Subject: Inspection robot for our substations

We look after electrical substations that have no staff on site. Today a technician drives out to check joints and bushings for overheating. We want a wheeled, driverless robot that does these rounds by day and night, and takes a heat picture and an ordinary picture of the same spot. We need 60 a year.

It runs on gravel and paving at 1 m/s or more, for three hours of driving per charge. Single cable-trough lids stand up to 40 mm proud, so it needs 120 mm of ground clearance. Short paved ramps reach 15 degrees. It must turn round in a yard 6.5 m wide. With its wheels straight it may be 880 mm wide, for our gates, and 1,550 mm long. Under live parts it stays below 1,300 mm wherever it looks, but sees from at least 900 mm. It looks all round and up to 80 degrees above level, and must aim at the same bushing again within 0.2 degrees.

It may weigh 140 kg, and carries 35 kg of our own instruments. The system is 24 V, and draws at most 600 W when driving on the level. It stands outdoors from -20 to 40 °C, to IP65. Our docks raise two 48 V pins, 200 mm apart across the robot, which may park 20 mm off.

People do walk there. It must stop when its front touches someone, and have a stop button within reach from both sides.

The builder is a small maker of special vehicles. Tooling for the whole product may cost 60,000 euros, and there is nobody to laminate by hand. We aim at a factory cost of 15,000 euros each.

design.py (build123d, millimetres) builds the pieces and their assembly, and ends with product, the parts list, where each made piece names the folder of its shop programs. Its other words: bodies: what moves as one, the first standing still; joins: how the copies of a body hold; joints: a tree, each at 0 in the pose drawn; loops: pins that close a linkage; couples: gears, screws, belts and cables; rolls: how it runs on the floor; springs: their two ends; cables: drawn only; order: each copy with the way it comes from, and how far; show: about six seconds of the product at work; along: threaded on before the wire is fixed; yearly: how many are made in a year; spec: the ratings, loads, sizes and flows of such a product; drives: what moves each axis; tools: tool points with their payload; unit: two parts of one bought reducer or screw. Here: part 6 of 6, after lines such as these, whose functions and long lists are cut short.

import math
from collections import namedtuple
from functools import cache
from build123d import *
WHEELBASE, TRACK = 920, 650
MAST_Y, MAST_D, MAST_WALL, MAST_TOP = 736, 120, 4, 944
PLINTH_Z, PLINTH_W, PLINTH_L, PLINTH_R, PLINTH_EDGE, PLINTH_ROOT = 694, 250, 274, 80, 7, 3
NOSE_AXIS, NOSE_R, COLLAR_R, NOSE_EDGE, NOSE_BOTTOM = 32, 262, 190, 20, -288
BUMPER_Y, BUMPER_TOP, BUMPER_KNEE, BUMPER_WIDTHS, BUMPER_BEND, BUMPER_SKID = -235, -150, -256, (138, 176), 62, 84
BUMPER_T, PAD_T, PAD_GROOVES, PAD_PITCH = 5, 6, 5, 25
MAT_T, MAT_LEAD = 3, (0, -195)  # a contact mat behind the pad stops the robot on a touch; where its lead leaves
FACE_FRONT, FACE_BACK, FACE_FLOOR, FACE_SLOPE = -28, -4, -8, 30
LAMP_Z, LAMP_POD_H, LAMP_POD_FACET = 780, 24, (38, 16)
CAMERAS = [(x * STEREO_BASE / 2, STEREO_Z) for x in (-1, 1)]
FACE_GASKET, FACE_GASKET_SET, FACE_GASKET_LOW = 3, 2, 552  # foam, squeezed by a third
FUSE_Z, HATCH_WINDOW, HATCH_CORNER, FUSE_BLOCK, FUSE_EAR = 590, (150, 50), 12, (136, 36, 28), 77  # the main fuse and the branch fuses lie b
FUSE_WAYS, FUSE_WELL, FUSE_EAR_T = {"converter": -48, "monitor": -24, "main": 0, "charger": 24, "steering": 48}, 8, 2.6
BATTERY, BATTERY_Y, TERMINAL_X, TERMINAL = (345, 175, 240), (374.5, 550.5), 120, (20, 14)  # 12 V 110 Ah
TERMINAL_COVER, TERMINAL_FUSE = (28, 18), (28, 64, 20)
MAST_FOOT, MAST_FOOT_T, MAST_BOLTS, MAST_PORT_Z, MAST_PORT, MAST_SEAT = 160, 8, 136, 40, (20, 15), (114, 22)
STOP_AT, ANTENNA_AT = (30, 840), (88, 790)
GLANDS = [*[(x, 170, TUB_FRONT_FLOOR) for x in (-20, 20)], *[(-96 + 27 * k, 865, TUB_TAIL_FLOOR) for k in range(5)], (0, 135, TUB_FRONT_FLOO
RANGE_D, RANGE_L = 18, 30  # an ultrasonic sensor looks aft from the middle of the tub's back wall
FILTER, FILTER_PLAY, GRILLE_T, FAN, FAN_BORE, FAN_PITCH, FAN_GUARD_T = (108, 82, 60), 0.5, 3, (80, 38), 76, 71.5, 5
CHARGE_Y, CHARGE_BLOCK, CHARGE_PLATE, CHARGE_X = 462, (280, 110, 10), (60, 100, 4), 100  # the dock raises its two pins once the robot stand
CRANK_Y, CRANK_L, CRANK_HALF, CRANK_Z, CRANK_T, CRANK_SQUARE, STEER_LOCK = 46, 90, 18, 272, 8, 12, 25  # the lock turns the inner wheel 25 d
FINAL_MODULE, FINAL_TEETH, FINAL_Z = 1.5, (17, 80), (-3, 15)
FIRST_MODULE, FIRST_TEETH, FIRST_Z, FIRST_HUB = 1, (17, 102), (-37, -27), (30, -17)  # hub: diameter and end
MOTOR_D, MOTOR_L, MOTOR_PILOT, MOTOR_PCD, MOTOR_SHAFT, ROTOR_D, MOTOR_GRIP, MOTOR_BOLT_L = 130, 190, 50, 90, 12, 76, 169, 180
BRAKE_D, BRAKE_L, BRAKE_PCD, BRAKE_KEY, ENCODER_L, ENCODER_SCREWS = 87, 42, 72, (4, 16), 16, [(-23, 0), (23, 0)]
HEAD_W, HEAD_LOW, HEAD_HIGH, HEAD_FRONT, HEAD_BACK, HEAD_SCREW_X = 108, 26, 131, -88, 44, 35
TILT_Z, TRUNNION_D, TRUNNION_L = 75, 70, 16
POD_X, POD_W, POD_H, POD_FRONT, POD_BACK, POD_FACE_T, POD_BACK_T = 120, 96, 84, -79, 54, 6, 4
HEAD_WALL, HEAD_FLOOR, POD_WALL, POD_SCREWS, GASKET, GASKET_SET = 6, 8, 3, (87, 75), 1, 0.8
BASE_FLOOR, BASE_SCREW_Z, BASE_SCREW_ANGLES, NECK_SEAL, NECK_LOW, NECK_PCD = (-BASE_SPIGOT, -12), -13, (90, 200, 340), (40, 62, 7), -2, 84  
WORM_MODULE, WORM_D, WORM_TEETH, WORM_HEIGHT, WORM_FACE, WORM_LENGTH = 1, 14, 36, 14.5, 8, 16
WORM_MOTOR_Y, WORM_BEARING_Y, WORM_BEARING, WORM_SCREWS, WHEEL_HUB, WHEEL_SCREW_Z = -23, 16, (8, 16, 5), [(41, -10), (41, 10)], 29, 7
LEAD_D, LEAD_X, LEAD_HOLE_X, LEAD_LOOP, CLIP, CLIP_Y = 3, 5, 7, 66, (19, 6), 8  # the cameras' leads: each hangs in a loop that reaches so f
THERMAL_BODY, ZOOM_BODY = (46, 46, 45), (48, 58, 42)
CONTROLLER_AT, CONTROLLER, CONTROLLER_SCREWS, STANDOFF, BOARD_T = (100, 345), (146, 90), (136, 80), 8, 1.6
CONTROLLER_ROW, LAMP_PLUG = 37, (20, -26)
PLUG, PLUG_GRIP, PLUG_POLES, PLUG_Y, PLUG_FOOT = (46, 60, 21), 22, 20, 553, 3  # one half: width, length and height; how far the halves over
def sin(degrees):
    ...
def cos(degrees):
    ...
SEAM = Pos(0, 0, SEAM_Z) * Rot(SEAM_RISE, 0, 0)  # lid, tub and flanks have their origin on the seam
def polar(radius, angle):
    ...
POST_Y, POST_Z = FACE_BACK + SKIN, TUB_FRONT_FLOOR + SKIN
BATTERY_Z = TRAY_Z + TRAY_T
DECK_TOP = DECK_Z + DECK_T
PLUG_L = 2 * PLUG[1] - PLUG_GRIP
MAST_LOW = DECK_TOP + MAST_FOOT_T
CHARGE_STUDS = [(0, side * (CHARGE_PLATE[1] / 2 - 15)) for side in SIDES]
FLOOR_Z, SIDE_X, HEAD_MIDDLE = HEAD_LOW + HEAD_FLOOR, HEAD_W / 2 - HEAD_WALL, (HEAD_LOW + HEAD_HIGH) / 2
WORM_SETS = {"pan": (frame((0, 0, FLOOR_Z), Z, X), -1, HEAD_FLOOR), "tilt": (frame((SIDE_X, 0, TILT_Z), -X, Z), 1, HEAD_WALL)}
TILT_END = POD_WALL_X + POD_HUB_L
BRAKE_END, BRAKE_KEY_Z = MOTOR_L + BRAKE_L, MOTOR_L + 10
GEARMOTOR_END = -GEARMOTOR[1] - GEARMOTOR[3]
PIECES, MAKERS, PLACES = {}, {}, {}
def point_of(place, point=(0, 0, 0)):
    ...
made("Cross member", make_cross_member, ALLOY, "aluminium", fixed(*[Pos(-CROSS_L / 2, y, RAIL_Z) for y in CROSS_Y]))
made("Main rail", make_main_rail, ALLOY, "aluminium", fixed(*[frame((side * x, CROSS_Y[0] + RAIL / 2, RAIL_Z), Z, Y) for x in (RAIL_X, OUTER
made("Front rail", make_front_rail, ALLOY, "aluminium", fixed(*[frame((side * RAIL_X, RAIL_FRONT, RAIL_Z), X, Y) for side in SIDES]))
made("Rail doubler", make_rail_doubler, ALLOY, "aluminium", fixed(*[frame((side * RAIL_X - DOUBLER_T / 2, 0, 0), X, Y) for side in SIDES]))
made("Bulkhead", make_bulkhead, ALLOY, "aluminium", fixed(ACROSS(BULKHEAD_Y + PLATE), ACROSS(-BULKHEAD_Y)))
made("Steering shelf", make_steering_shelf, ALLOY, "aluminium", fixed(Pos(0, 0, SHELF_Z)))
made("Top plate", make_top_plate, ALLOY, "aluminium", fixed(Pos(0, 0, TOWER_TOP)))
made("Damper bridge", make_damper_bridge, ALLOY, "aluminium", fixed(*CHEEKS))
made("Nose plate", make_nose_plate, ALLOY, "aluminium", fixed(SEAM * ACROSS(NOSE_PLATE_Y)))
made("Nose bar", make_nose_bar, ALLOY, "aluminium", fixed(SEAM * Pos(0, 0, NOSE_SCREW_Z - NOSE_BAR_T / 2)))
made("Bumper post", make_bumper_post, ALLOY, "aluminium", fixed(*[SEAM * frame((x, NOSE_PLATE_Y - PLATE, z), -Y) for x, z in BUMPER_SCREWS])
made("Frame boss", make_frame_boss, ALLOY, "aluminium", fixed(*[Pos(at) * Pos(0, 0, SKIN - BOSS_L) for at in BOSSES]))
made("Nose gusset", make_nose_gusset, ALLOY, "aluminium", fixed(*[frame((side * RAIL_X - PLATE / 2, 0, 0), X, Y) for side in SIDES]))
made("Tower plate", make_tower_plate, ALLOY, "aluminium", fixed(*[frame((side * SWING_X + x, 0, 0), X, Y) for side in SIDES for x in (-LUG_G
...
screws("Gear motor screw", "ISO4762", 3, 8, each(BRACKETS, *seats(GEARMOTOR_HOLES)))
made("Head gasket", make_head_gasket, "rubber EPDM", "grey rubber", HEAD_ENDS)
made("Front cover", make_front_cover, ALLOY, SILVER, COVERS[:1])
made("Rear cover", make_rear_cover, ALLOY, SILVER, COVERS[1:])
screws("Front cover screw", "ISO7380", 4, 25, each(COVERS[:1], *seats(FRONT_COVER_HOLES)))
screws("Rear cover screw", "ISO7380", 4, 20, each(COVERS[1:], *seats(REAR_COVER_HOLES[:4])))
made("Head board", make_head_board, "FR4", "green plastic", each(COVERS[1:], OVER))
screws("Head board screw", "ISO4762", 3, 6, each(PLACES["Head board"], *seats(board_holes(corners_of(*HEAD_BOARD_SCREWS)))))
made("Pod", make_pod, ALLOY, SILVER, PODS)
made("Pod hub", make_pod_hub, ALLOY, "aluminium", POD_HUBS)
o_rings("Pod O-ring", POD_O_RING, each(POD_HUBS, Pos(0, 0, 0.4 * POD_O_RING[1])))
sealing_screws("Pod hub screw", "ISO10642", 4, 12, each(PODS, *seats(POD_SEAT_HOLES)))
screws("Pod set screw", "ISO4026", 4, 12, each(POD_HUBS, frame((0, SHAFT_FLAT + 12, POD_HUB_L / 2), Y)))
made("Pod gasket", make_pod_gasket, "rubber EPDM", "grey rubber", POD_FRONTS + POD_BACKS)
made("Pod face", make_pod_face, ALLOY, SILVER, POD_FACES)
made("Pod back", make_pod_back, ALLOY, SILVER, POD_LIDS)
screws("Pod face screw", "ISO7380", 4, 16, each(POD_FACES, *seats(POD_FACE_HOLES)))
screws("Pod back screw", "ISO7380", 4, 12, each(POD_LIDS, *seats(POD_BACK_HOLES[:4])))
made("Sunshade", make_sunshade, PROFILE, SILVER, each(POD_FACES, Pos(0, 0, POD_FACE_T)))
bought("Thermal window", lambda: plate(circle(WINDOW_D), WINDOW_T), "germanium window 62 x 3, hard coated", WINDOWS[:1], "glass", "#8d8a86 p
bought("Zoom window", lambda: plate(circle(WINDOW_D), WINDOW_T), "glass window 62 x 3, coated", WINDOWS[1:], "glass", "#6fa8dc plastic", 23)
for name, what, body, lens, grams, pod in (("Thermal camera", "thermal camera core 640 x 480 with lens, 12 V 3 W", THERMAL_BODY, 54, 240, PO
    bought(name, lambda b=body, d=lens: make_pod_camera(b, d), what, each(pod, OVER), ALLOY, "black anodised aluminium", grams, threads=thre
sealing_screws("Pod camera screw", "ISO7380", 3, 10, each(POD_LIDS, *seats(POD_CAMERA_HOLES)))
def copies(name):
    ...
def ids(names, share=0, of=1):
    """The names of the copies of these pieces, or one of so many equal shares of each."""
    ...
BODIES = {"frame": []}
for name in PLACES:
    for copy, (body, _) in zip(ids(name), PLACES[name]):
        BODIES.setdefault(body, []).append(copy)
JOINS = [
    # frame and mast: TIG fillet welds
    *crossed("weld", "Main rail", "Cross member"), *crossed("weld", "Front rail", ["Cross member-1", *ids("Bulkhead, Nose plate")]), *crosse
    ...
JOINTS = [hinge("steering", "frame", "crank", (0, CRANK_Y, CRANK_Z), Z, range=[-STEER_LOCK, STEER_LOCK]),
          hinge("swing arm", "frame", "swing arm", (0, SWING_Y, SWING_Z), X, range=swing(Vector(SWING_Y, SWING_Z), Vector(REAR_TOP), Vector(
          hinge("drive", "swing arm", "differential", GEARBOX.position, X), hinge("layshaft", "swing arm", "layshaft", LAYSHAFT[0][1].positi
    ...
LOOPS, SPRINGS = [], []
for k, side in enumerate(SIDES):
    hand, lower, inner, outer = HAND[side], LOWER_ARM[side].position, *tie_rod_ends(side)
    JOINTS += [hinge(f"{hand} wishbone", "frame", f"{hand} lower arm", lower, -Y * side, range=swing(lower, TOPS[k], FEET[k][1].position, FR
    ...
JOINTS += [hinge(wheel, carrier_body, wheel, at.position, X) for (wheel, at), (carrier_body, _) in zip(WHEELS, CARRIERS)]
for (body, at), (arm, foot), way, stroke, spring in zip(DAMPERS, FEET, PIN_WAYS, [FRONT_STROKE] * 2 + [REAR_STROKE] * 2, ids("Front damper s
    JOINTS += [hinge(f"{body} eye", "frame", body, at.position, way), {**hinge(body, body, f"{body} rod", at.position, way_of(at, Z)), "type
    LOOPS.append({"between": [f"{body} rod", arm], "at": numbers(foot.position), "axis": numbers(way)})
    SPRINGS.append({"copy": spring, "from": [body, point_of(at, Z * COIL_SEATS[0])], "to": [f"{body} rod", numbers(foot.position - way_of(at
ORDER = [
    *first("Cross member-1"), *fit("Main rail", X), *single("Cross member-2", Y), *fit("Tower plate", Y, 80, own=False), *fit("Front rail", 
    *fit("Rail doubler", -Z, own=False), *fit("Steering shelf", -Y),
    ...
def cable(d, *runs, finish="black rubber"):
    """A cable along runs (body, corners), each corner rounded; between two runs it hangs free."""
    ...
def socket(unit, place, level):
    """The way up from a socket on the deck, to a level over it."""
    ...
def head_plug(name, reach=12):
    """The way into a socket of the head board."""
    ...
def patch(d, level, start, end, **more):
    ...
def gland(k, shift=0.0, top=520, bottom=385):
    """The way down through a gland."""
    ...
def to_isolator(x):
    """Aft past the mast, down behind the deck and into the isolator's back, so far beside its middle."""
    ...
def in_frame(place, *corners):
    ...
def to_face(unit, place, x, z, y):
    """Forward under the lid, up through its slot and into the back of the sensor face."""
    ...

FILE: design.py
def to_way(way, shift=0.0):
    """Forward under the lid, and up through its slot into the underside of the fuse block."""
    x, y = FUSE_WAYS[way] + shift, POST_Y + FUSE_BLOCK[2] - 10
    return [(x, 260, 620), (x, 130, 522), (x, y, 522), (x, y, FUSE_Z - FUSE_BLOCK[1] / 2)]


def to_fuses(d, unit, place, way, shift=0.0):
    return cable(d, ("frame", [*socket(unit, place, 82), *to_way(way, shift)]), finish=RED)


def pole(side, y, z=PLUG_FOOT + PLUG[2] / 2):
    """A place in line with a pole of the batteries' plug."""
    return point_of(PLUG_AT, (side * PLUG_POLES / 2, y, z))


def to_plug(side):
    """Up through the deck, and into the plug's free half."""
    return [pole(side, -24, UNDER_DECK - DECK_TOP), pole(side, -24), pole(side, 0)]


def along_motor(start, angle, x, radius):
    """From the free loop to the motor's can, along it under the damper, and into the brake or the encoder."""
    out, end = [(MOTOR_Y + r * cos(angle), MOTOR_Z + r * sin(angle)) for r in (MOTOR_D / 2 + 7, radius)]
    return [(start, 935, MOTOR_Z + 30), (start, 935, out[1]), (start, *out), (x, *out), (x, *end)]


def camera_lead(side, camera, width):
    """From its socket up to the clip; then 150 mm lie free in a loop over the shaft, whose hole is never more than 52 from the clip."""
    x, roof, mouth = side * LEAD_X, HEAD_HIGH - HEAD_FLOOR - CLIP[1] / 2 - 0.5, point_of(HEAD.inverse() * TILT, (0, 0, 27))
    loop = [(x, 28, roof), (x, CLIP_Y - LEAD_LOOP, roof), (x, CLIP_Y - LEAD_LOOP, mouth[2]), (x, *mouth[1:])]
    inside = [(x, 0, -2), (side * (TILT_END + 7), -2, 0), (side * (TILT_END + 7), 24, 0), (side * (POD_X - width / 2), 44, 0)]
    lead = cable(LEAD_D, ("pan", in_frame(HEAD, *head_plug(camera, BOARD_Y - 28)[::-1], *loop) + in_frame(TILT, *inside)))
    for mark in lead["through"][2 * len(loop) + 2:]:  # from the shaft's hole on it turns with the cameras
        mark[0] = "tilt"
    return lead


def up_the_mast(d, unit, place, angle):
    """Through the grommet, beside the other leads, and up to the slip ring."""
    x, shift = polar(4.4, angle)
    z = MAST_LOW + MAST_PORT_Z + shift
    return cable(d, ("frame", [*socket(unit, place, 84), (x, 630, 628), (x, 650, z), (x, MAST_Y - shift, z), (x, MAST_Y - shift, MAST_TOP + BASE_FLOOR[0] - 2)]))


RED = "red rubber"
UNDER_DECK = BATTERY_Z + BATTERY[2] + TERMINAL[1] / 2

ON_POST = [point_of(at, (TERMINAL[0] / 2, 0, TERMINAL[1] / 2)) for _, at in PLACES["Terminal cover"]]
FUSE_STUD = point_of(POSTS[1][0], (TERMINAL_FUSE[0] / 2, TERMINAL_FUSE[1] - TERMINAL_FUSE[0], TERMINAL[1] / 2))
MOTOR_Y, MOTOR_Z, MOTOR_X = MOTOR[0][1].position.Y, MOTOR[0][1].position.Z, MOTOR[0][1].position.X
BOARD_Y = HEAD_BACK + GASKET_SET - BOARD_T
TERMINALS_Y = WORM_MOTOR_Y + GEARMOTOR_END - 4
# Supply rails
#   24 V, 80 A: two 12 V 110 Ah batteries in series, with covered posts; through a 125 A fuse on the plus post, the two-pole plug, the 80 A main fuse behind the hatch and the isolator;
#     it returns through the battery monitor's shunt and the plug (16 mm2).
#     Branch fuses beside the main fuse guard the thinner wires: converter 15 A and steering driver 10 A, on 10 mm2 feeds; charger 30 A and the monitor's voltage lead 1 A, on links from the main fuse.
#   24 V drive rail: from the contactor.
#   12 V, 15 A: from the converter's fused outputs, for computer, router, switch, fan, safety relay, head, and the controller with its loads (3.7 A); 12 A in all, 14 at the head's peak.
#   12 V stop loop: through both contacts of the stop button and both of the safety relay, which opens when the bumper's mat is pressed or its lead breaks.
#     It feeds the contactor's coil and the brake, and holds on the switch of the head's motor rail.
#   48 V, 12.5 A: from the dock, through the two charge plates to the charger. This feeds the batteries' side of the isolator, so that nothing else is live with the key out.
# Loads
#   Traction motor, 26 A, 52 A peak: traction driver, two sheathed leads of 6 mm2. Brake, 2.1 A to lift, then pulsed at half voltage: the controller's brake output, fed through the stop loop.
#   Steering motor, 2.5 A, 6 A peak: steering driver. Motor and steering encoders, 5 V: the controller's inputs. Fan, 1.2 A, and safety relay: the converter.
#   Lamp board, 0.7 A, and light tape, 0.25 A: two outputs of the controller, switched together. Stereo and road camera: two USB ports of the computer.
#   Range sensor: the controller's 12 V and the computer's RS-485. The robot goes at 0.3 m/s in reverse, and wherever the cameras see something within 1.5 m.
#   Head, 2.1 A, 4.7 A peak, with one Ethernet link for each camera, the computer's RS-485 and the stop loop: up the mast and through the slip ring (three rings of 2 A a pole) to the head board,
#   where the supply has a 10 A plug of its own. The board drives both gear motors (0.7 A, 2 A peak, on 3 A plugs), reads both encoders (the tilt axis's plugs have one way more than the pan axis's), and passes power and video along the hollow tilt shaft
#   to the two cameras; their leads end there in JST SH plugs, 7 x 3, which pass the bushes and the bore.
# Heat: 121 W while charging and 90 W of sun leave through the shell (6.4 W/K) and with 45 m3/h of filtered air (15 W/K), at 10 K over the air.
#   That is 0.042 m/s through each cartridge's 0.3 m2, or 85 Pa; with 30 Pa for grilles and guards the fan has 200 Pa to give, and gives 210.
#   The filters also let the body breathe, so that the lid's seal bears no pressure. Of the traction motor's 127 W at full load, its 0.1 m2 shed 85 at 57 K, and the gear case the rest.
# Each power lead has its own gland; those that take two signal cables have two-hole inserts, and the head's cables end in plugs under the slip ring
CABLES = [
    cable(7, ("frame", ON_POST[1:]), finish=RED),
    cable(7, ("frame", [FUSE_STUD, (to_plug(-1)[0][0], *FUSE_STUD[1:]), *to_plug(-1)]), finish=RED),
    cable(7, ("frame", [ON_POST[0], (to_plug(1)[0][0], *ON_POST[0][1:]), *to_plug(1)])),
    cable(7, ("frame", [pole(-1, PLUG_L), pole(-1, PLUG_L + 27), pole(-1, PLUG_L + 27, 92), pole(-1, 0, 92), *to_way("main", -5)]), finish=RED),
    cable(7, ("frame", [pole(1, PLUG_L), pole(1, PLUG_L + 25), pole(1, PLUG_L + 25, 76), (20, 650, 622), *socket("Battery monitor", 10, 76)[::-1]])),
    cable(7, ("frame", [*to_way("main", 5)[::-1], (20, 420, 640), *to_isolator(-11)]), finish=RED), cable(7, ("frame", [*socket("Contactor", -11, 88), *to_isolator(11)]), finish=RED),
    patch(7, 88, ("Contactor", 11), ("Traction driver", -28), finish=RED), patch(7, 66, ("Battery monitor", 0), ("Traction driver", 28)),
    to_fuses(6, "Contactor", -16, "converter", -5), to_fuses(4, "Converter", -20, "converter", 5), to_fuses(6, "Contactor", 3, "steering", 5), to_fuses(4, "Steering driver", -16, "steering", -5),
    to_fuses(5, "Charger", -20, "charger"), to_fuses(2, "Battery monitor", 15, "monitor"),
    patch(4, 54, ("Traction driver", 18), ("Steering driver", 16)),
    patch(4, 58, ("Battery monitor", -8), ("Converter", 20)),
    patch(5, 64, ("Charger", 22), ("Traction driver", -18)),
    cable(3, ("frame", [*socket("Converter", 17, 52), (130, 420, 596), (130, 250, 590), *in_frame(PLACES["Fan"][0][1], (26, FAN[0] / 2 + 20, FAN[1] / 2), (26, FAN[0] / 2, FAN[1] / 2))])),
    patch(4, 82, ("Converter", -17), ("Safety relay", 12)), patch(4, 74, ("Controller board", "guard"), ("Safety relay", 0)),
    cable(4.5, ("frame", [*socket("Safety relay", -12, 68), (-110, 420, 616), (-12, 245, 592), *gland(7, 0, 520, 395), (8, -120, 395), *in_frame(SEAM, (MAT_LEAD[0], -140, MAT_LEAD[1]), (MAT_LEAD[0], BUMPER_Y - BUMPER_T, MAT_LEAD[1]))])),
    cable(4, ("frame", [*socket("Controller board", "range", 58), (-80, 545, 618), (-80, 815, 600), (0, 845, 595), *in_frame(RANGE, (0, 0, -RANGE_L - 35), (0, 0, -RANGE_L))])),
    patch(4, 66, ("Converter", -12), ("Navigation computer", 56)), patch(4, 48, ("Converter", -6), ("Ethernet switch", 22)), patch(4, 56, ("Converter", 0), ("Router", 22)),
    patch(4, 48, ("Converter", 6), ("Controller board", "supply")), patch(4, 70, ("Navigation computer", 40), ("Ethernet switch", 0)), patch(4, 44, ("Ethernet switch", -20), ("Router", 8)),
    patch(4, 74, ("Navigation computer", 24), ("Controller board", "computer")), patch(4, 78, ("Controller board", "contactor"), ("Contactor", -3)), patch(4, 62, ("Controller board", "traction"), ("Traction driver", 0)),
    patch(4, 42, ("Controller board", "steering"), ("Steering driver", 0)), patch(4, 70, ("Controller board", "monitor"), ("Battery monitor", -14)),
    cable(4, ("frame", [*socket("Controller board", "stop", 82), (96, 660, 626), (96, 810, 620), (*STOP_AT, 620), (*STOP_AT, PLINTH_Z - 47)])),
    cable(3, ("frame", [*socket("Router", -10, 50), (-100, 660, 640), (80, 655, 650), (*ANTENNA_AT, 650), (*ANTENNA_AT, PLINTH_Z - 14)])),
    *[cable(6.5, ("frame", [*socket("Traction driver", shift + 4, 72), (100 + shift, 700, 612), (100 + shift, 850, 585), *gland(k, 0, 560, 372), (GLANDS[k][0], 915, 372)]),
            ("swing arm", [(x, 945, MOTOR_Z + 40), (x, 945, MOTOR_Z), (x, MOTOR_Y + MOTOR_D / 2, MOTOR_Z)]), finish=finish) for k, shift, x, finish in ((5, -8, -30, "black rubber"), (6, 8, -10, RED))],
    *[cable(4, ("frame", [*socket("Controller board", place, 50), (60, 420, 600 + shift), (-100 + shift, 545, 610), (-100 + shift, 830, 590), *gland(2, shift, 570), (GLANDS[2][0] + shift, 895, 380)]),
            ("swing arm", along_motor(*end))) for place, shift, end in (("brake", 2.3, (-78, -35, MOTOR_X - MOTOR_L - BRAKE_L / 2, BRAKE_D / 2)), ("motor encoder", -2.3, (-90, -25, MOTOR_X - BRAKE_END - 9, 18)))],
    *[cable(4.5, ("frame", [*socket("Charger", 6 * side, 66), (-92 + shift, 690, 605), (-92 + shift, 835, 575), *gland(k, 0, 555), (GLANDS[k][0], 792, 394), (GLANDS[k][0], 726, 334), (GLANDS[k][0], 714, 240),
                            (side * CHARGE_X, 680, 215), (side * CHARGE_X, 600, 215), (side * CHARGE_X, 560, 229), (side * CHARGE_X, CHARGE_Y + CHARGE_STUDS[1][1] + 3.5, 229)]), finish=finish) for k, side, shift, finish in ((3, -1, 0, "black rubber"), (4, 1, 6, RED))],
    cable(6, ("frame", [*socket("Steering driver", 8, 52), (30, 250, 596), *gland(1), (20, 125, 332), (20, CRANK_Y + 36, 332)])),
    cable(4, ("frame", [*socket("Controller board", "steering encoder", 40), (-10, 245, 584), *gland(0, 2.3), (0, 115, 352), (0, CRANK_Y + 18, 352)])),
    cable(3, ("frame", [*socket("Controller board", "tape", 34), (-16, 240, 578), *gland(0, -2.6), (0, -125, 385), *in_frame(SEAM, (0, -125, -30), (0, NOSE_AXIS - COLLAR_R, -30))])),
    to_face("Controller board", "lamps", LAMP_PLUG[0], LAMP_Z + LAMP_PLUG[1], FACE_BACK - FACE_GASKET_SET + BOARD_T), *[to_face("Navigation computer", -10 + x / 4, x, z, FACE_FLOOR - FACE_GASKET_SET + 30) for x, z in CAMERAS],
    up_the_mast(4, "Ethernet switch", 8, 162), up_the_mast(4, "Ethernet switch", 15, 234), up_the_mast(3, "Navigation computer", 12, 90), up_the_mast(4, "Converter", 12, 306), up_the_mast(3, "Controller board", "head", 18),
    *[cable(3, ("pan", in_frame(HEAD, (x, 0, BASE_FLOOR[0] + 22), (x, -4, 35), (x, -4, 58.5), *head_plug(plug, 20)))) for x, plug in ((-1.6, "slip ring"), (1.6, "supply"))],
    cable(2.5, ("pan", in_frame(HEAD, (-16, TERMINALS_Y, FLOOR_Z + WORM_HEIGHT + 1), (-16, TERMINALS_Y, 100), *head_plug("pan motor")))),
    cable(2.5, ("pan", in_frame(HEAD, (SIDE_X - WORM_HEIGHT - 1, TERMINALS_Y, TILT_Z + 16), (14, TERMINALS_Y, TILT_Z + 16), (14, -60, 108), (14, 20, 108), *head_plug("tilt motor")))),
    cable(2, ("pan", in_frame(HEAD, (24, 10, 38), (24, 20, 38), *head_plug("pan encoder")))), cable(2, ("pan", in_frame(HEAD, (44, 10, 51), (44, 20, 51), *head_plug("tilt encoder")))),
    camera_lead(-1, "thermal", THERMAL_BODY[0]), camera_lead(1, "zoom", ZOOM_BODY[0]),
]

if __name__ == "__main__":
    assembly = Compound(children=[
        *copies("Cross member"),  # Cross member
        *copies("Main rail"),  # Main rail
        *copies("Front rail"),  # Front rail
        *copies("Rail doubler"),  # Rail doubler
        *copies("Bulkhead"),  # Bulkhead
        *copies("Steering shelf"),  # Steering shelf
        *copies("Top plate"),  # Top plate
        *copies("Damper bridge"),  # Damper bridge
        *copies("Nose plate"),  # Nose plate
        *copies("Nose bar"),  # Nose bar
        *copies("Bumper post"),  # Bumper post
        *copies("Frame boss"),  # Frame boss
        *copies("Nose gusset"),  # Nose gusset
        *copies("Tower plate"),  # Tower plate
        *copies("Rivet nut"),  # Rivet nut
        *copies("Charge block"),  # Charge block
        *copies("Charge plate"),  # Charge plate
        *copies("Charge block washer"),  # Charge block washer
        *copies("Charge block screw"),  # Charge block screw
        *copies("Charge plate screw"),  # Charge plate screw
        *copies("Charge stud sleeve"),  # Charge stud sleeve
        *copies("Charge stud washer"),  # Charge stud washer
        *copies("Charge plate nut"),  # Charge plate nut
        *copies("Knuckle"),  # Knuckle
        *copies("Bearing housing"),  # Bearing housing
        *copies("Wheel bearing outer ring"),  # Wheel bearing outer ring
        *copies("Wheel bearing inner ring"),  # Wheel bearing inner ring
        *copies("Bearing spacer"),  # Bearing spacer
        *copies("Stub axle"),  # Stub axle
        *copies("Right half shaft"),  # Right half shaft
        *copies("Left half shaft"),  # Left half shaft
        *copies("Hub key"),  # Hub key
        *copies("Hub"),  # Hub
        *copies("Axle washer"),  # Axle washer
        *copies("Axle nut"),  # Axle nut
        *copies("Rim"),  # Rim
        *copies("Tyre"),  # Tyre
        *copies("Wheel screw"),  # Wheel screw
        *copies("Pivot eye"),  # Pivot eye
        *copies("Pivot bush"),  # Pivot bush
        *copies("Wishbone leg"),  # Wishbone leg
        *copies("Wishbone nose"),  # Wishbone nose
        *copies("Saddle"),  # Saddle
        *copies("Front lug"),  # Front lug
        *copies("Rear lug"),  # Rear lug
        *copies("Wishbone pin"),  # Wishbone pin
        *copies("Wishbone washer"),  # Wishbone washer
        *copies("Wishbone bolt"),  # Wishbone bolt
        *copies("Steering arm"),  # Steering arm
        *copies("Steering arm screw"),  # Steering arm screw
        *copies("Wishbone ball socket"),  # Wishbone ball socket
        *copies("Wishbone ball stud"),  # Wishbone ball stud
        *copies("Wishbone ball joint lock nut"),  # Wishbone ball joint lock nut
        *copies("Ball socket"),  # Ball socket
        *copies("Ball stud"),  # Ball stud
        *copies("Ball joint lock nut"),  # Ball joint lock nut
        *copies("Tie rod nut"),  # Tie rod nut
        *copies("Tie rod"),  # Tie rod
        *copies("Steering motor"),  # Steering motor
        *copies("Steering shaft"),  # Steering shaft
        *copies("Steering motor screw"),  # Steering motor screw
        *copies("Steering crank"),  # Steering crank
        *copies("Crank jam nut"),  # Crank jam nut
        *copies("Crank washer"),  # Crank washer
        *copies("Crank screw"),  # Crank screw
        *copies("Front damper"),  # Front damper
        *copies("Front damper reservoir"),  # Front damper reservoir
        *copies("Front damper rod"),  # Front damper rod
        *copies("Front damper spring"),  # Front damper spring
        *copies("Rear damper"),  # Rear damper
        *copies("Rear damper reservoir"),  # Rear damper reservoir
        *copies("Rear damper rod"),  # Rear damper rod
        *copies("Rear damper spring"),  # Rear damper spring
        *copies("Swing arm sleeve"),  # Swing arm sleeve
        *copies("Damper sleeve"),  # Damper sleeve
        *copies("Pivot washer"),  # Pivot washer
        *copies("Pivot screw"),  # Pivot screw
        *copies("Pivot nut"),  # Pivot nut
        *copies("Swing arm leg"),  # Swing arm leg
        *copies("Swing arm cross tube"),  # Swing arm cross tube
        *copies("Right axle tube"),  # Right axle tube
        *copies("Left axle tube"),  # Left axle tube
        *copies("Axle seat"),  # Axle seat
        *copies("Axle clamp"),  # Axle clamp
        *copies("Axle clamp screw"),  # Axle clamp screw
        *copies("Axle flange"),  # Axle flange
        *copies("Housing flange"),  # Housing flange
        *copies("Gearbox flange screw"),  # Gearbox flange screw
        *copies("Housing flange screw"),  # Housing flange screw
        *copies("Right gear case"),  # Right gear case
        *copies("Left gear case"),  # Left gear case
        *copies("Gear case screw"),  # Gear case screw
        *copies("Gear case dowel"),  # Gear case dowel
        *copies("Differential bearing outer ring"),  # Differential bearing outer ring
        *copies("Differential bearing inner ring"),  # Differential bearing inner ring
        *copies("Layshaft bearing outer ring"),  # Layshaft bearing outer ring
        *copies("Layshaft bearing inner ring"),  # Layshaft bearing inner ring
        *copies("Half shaft seal"),  # Half shaft seal
        *copies("Differential"),  # Differential
        *copies("Side gear"),  # Side gear
        *copies("Final gear"),  # Final gear
        *copies("Final gear screw"),  # Final gear screw
        *copies("Layshaft"),  # Layshaft
        *copies("First gear"),  # First gear
        *copies("Layshaft key"),  # Layshaft key
        *copies("Traction motor"),  # Traction motor
        *copies("Traction rotor"),  # Traction rotor
        *copies("Traction motor screw"),  # Traction motor screw
        *copies("Brake"),  # Brake
        *copies("Brake disc"),  # Brake disc
        *copies("Brake key"),  # Brake key
        *copies("Brake screw"),  # Brake screw
        *copies("Motor encoder"),  # Motor encoder
        *copies("Encoder screw"),  # Encoder screw
        *copies("Right flank"),  # Right flank
        *copies("Right panel"),  # Right panel
        *copies("Left flank"),  # Left flank
        *copies("Left panel"),  # Left panel
        *copies("Flank rib"),  # Flank rib
        *copies("Tub"),  # Tub
        *copies("Lid seal"),  # Lid seal
        *copies("Boss seal"),  # Boss seal
        *copies("Lid"),  # Lid
        *copies("Front lid post"),  # Front lid post
        *copies("Rear lid post"),  # Rear lid post
        *copies("Lid washer"),  # Lid washer
        *copies("Lid screw"),  # Lid screw
        *copies("Filter frame"),  # Filter frame
        *copies("Filter mat"),  # Filter mat
        *copies("Filter grille"),  # Filter grille
        *copies("Filter screw"),  # Filter screw
        *copies("Fan"),  # Fan
        *copies("Fan guard"),  # Fan guard
        *copies("Fan screw"),  # Fan screw
        *copies("Hood seat"),  # Hood seat
        *copies("Hood seat screw"),  # Hood seat screw
        *copies("Hood"),  # Hood
        *copies("Hood liner"),  # Hood liner
        *copies("Foot seal"),  # Foot seal
        *copies("Nose"),  # Nose
        *copies("Nose sleeve"),  # Nose sleeve
        *copies("Nose outer washer"),  # Nose outer washer
        *copies("Nose inner washer"),  # Nose inner washer
        *copies("Nose screw"),  # Nose screw
        *copies("Light tape"),  # Light tape
        *copies("Light strip"),  # Light strip
        *copies("Bumper plate"),  # Bumper plate
        *copies("Bumper screw"),  # Bumper screw
        *copies("Contact mat"),  # Contact mat
        *copies("Bumper pad"),  # Bumper pad
        *copies("Gland"),  # Gland
        *copies("Gland nut"),  # Gland nut
        *copies("Stop button"),  # Stop button
        *copies("Isolator"),  # Isolator
        *copies("Panel nut"),  # Panel nut
        *copies("Range sensor"),  # Range sensor
        *copies("Range sensor nut"),  # Range sensor nut
        *copies("Antenna"),  # Antenna
        *copies("Antenna nut"),  # Antenna nut
        *copies("Battery tray"),  # Battery tray
        *copies("Tray end"),  # Tray end
        *copies("Mast bracket"),  # Mast bracket
        *copies("Tray screw"),  # Tray screw
        *copies("Clinch nut"),  # Clinch nut
        *copies("Battery"),  # Battery
        *copies("Terminal fuse"),  # Terminal fuse
        *copies("Terminal cover"),  # Terminal cover
        *copies("Deck"),  # Deck
        *copies("Deck screw"),  # Deck screw
        *copies("Battery buffer"),  # Battery buffer
        *copies("Buffer shim"),  # Buffer shim
        *copies("Buffer nut"),  # Buffer nut
        *copies("Grommet"),  # Grommet
        *copies("Battery socket"),  # Battery socket
        *copies("Battery plug"),  # Battery plug
        *copies("Navigation computer"),  # Navigation computer
        *copies("Router"),  # Router
        *copies("Ethernet switch"),  # Ethernet switch
        *copies("Converter"),  # Converter
        *copies("Steering driver"),  # Steering driver
        *copies("Charger"),  # Charger
        *copies("Safety relay"),  # Safety relay
        *copies("Contactor"),  # Contactor
        *copies("Traction driver"),  # Traction driver
        *copies("Battery monitor"),  # Battery monitor
        *copies("Module screw"),  # Module screw
        *copies("Standoff"),  # Standoff
        *copies("Controller board"),  # Controller board
        *copies("Controller screw"),  # Controller screw
        *copies("Mast foot"),  # Mast foot
        *copies("Mast"),  # Mast
        *copies("Mast ring"),  # Mast ring
        *copies("Collar gasket"),  # Collar gasket
        *copies("Mast grommet"),  # Mast grommet
        *copies("Mast foot screw"),  # Mast foot screw
        *copies("Mast collar"),  # Mast collar
        *copies("Collar screw"),  # Collar screw
        *copies("Sensor post"),  # Sensor post
        *copies("Post screw"),  # Post screw
        *copies("Branch fuses"),  # Branch fuses
        *copies("Main fuse"),  # Main fuse
        *copies("Fuse block screw"),  # Fuse block screw
        *copies("Face gasket"),  # Face gasket
        *copies("Sensor face"),  # Sensor face
        *copies("Face sleeve"),  # Face sleeve
        *copies("Face top screw"),  # Face top screw
        *copies("Face foot screw"),  # Face foot screw
        *copies("Lamp pod"),  # Lamp pod
        *copies("Lamp board"),  # Lamp board
        *copies("Lamp board screw"),  # Lamp board screw
        *copies("Lamp lens"),  # Lamp lens
        *copies("Stereo camera"),  # Stereo camera
        *copies("Stereo camera lens"),  # Stereo camera lens
        *copies("Road camera lens"),  # Road camera lens
        *copies("Camera nut"),  # Camera nut
        *copies("Visor"),  # Visor
        *copies("Visor screw"),  # Visor screw
        *copies("Hatch"),  # Hatch
        *copies("Hatch gasket"),  # Hatch gasket
        *copies("Hatch screw"),  # Hatch screw
        *copies("Head base"),  # Head base
        *copies("Mast O-ring"),  # Mast O-ring
        *copies("Head screw"),  # Head screw
        *copies("Pan spindle"),  # Pan spindle
        *copies("Spindle screw"),  # Spindle screw
        *copies("Slip ring"),  # Slip ring
        *copies("Pan seal"),  # Pan seal
        *copies("Neck"),  # Neck
        *copies("Neck screw"),  # Neck screw
        *copies("Head housing"),  # Head housing
        *copies("Trunnion"),  # Trunnion
        *copies("Trunnion screw"),  # Trunnion screw
        *copies("Tilt seal"),  # Tilt seal
        *copies("Pan bearing outer ring"),  # Pan bearing outer ring
        *copies("Pan bearing inner ring"),  # Pan bearing inner ring
        *copies("Pan spacer"),  # Pan spacer
        *copies("Tilt bearing outer ring"),  # Tilt bearing outer ring
        *copies("Tilt bearing inner ring"),  # Tilt bearing inner ring
        *copies("Tilt shaft"),  # Tilt shaft
        *copies("Cable bush"),  # Cable bush
        *copies("Cable clip"),  # Cable clip
        *copies("Worm wheel"),  # Worm wheel
        *copies("Worm wheel set screw"),  # Worm wheel set screw
        *copies("Encoder ring"),  # Encoder ring
        *copies("Encoder reader"),  # Encoder reader
        *copies("Reader screw"),  # Reader screw
        *copies("Worm bracket"),  # Worm bracket
        *copies("Worm shim"),  # Worm shim
        *copies("Bracket washer"),  # Bracket washer
        *copies("Bracket screw"),  # Bracket screw
        *copies("Worm"),  # Worm
        *copies("Worm set screw"),  # Worm set screw
        *copies("Worm bearing outer ring"),  # Worm bearing outer ring
        *copies("Worm bearing inner ring"),  # Worm bearing inner ring
        *copies("Worm washer"),  # Worm washer
        *copies("Worm end screw"),  # Worm end screw
        *copies("Worm cap"),  # Worm cap
        *copies("Worm cap screw"),  # Worm cap screw
        *copies("Gear motor"),  # Gear motor
        *copies("Gear motor can"),  # Gear motor can
        *copies("Gear motor shaft"),  # Gear motor shaft
        *copies("Gear motor screw"),  # Gear motor screw
        *copies("Head gasket"),  # Head gasket
        *copies("Front cover"),  # Front cover
        *copies("Rear cover"),  # Rear cover
        *copies("Front cover screw"),  # Front cover screw
        *copies("Rear cover screw"),  # Rear cover screw
        *copies("Head board"),  # Head board
        *copies("Head board screw"),  # Head board screw
        *copies("Pod"),  # Pod
        *copies("Pod hub"),  # Pod hub
        *copies("Pod O-ring"),  # Pod O-ring
        *copies("Pod hub screw"),  # Pod hub screw
        *copies("Pod set screw"),  # Pod set screw
        *copies("Pod gasket"),  # Pod gasket
        *copies("Pod face"),  # Pod face
        *copies("Pod back"),  # Pod back
        *copies("Pod face screw"),  # Pod face screw
        *copies("Pod back screw"),  # Pod back screw
        *copies("Sunshade"),  # Sunshade
        *copies("Thermal window"),  # Thermal window
        *copies("Zoom window"),  # Zoom window
        *copies("Thermal camera"),  # Thermal camera
        *copies("Zoom camera"),  # Zoom camera
        *copies("Pod camera screw"),  # Pod camera screw
    ])

product = {
    "name": "Wheeled substation inspection robot",
    "yearly": 60,
    "pieces": PIECES,
    "bodies": BODIES,
    "joins": JOINS,
    "joints": JOINTS,
    "loops": LOOPS,
    "springs": SPRINGS,
    "couples": [{"follows": "layshaft", "drive": "drive", "ratio": -FINAL_TEETH[1] / FINAL_TEETH[0], "between": ["Layshaft-1", "Final gear-1"]},
                {"follows": "traction rotor", "drive": "layshaft", "ratio": -FIRST_TEETH[1] / FIRST_TEETH[0], "between": ["Traction rotor-1", "First gear-1"]},
                # the differential lets the two wheels differ in a turn, while their mean follows its cage
                *[{"follows": wheel, "drive": "drive", "ratio": 1, "between": [gear, "Differential-1"], "unit": True} for (wheel, _), gear in zip(WHEELS[2:], ids("Side gear"))],
                *[{"follows": f"{axis} worm", "drive": axis, "ratio": -WORM_TEETH, "between": [worm, wheel]} for axis, worm, wheel in zip(WORM_SETS, ids("Worm"), ids("Worm wheel"))]],
    "rolls": {"along": [0, -1, 0], "wheels": [[wheel, tyre] for (wheel, _), tyre in zip(WHEELS, ids("Tyre"))], "driven_by": "left rear wheel"},
    "drives": [{"joint": "drive", "by": ["Traction motor-1", "Traction rotor-1"], "rated": 83, "peak": 166, "speed": 300, "brake": True},
               {"joint": "steering", "by": ["Steering motor-1", "Steering shaft-1"], "rated": 25, "peak": 45, "speed": 48},
               *[{"joint": axis, "by": [motor, shaft], "rated": 3.2, "peak": 6, "speed": 36} for axis, motor, shaft in zip(WORM_SETS, ids("Gear motor"), ids("Gear motor shaft"))]],
    "tools": [{"on": "Deck-1", "at": [0, WHEELBASE / 2, DECK_TOP], "payload_kg": 35}],
    "cables": CABLES,
    "order": ORDER,
    "show": [{"move": {"drive": 180, "steering": STEER_LOCK}, "seconds": 1.5}, {"move": {"drive": 360, "steering": -STEER_LOCK}, "seconds": 1.5}, {"light": True, "move": {"steering": 0, "pan": 130, "tilt": -45}, "seconds": 1.5},
             {"move": {"pan": -70, "tilt": 50}, "seconds": 2}, {"move": {"pan": 0, "tilt": 0}, "seconds": 1}],
    "spec": {"size": [790, 1370, None], "grams": 122000, "volts": 24, "watts": 600, "ip": 65},
}
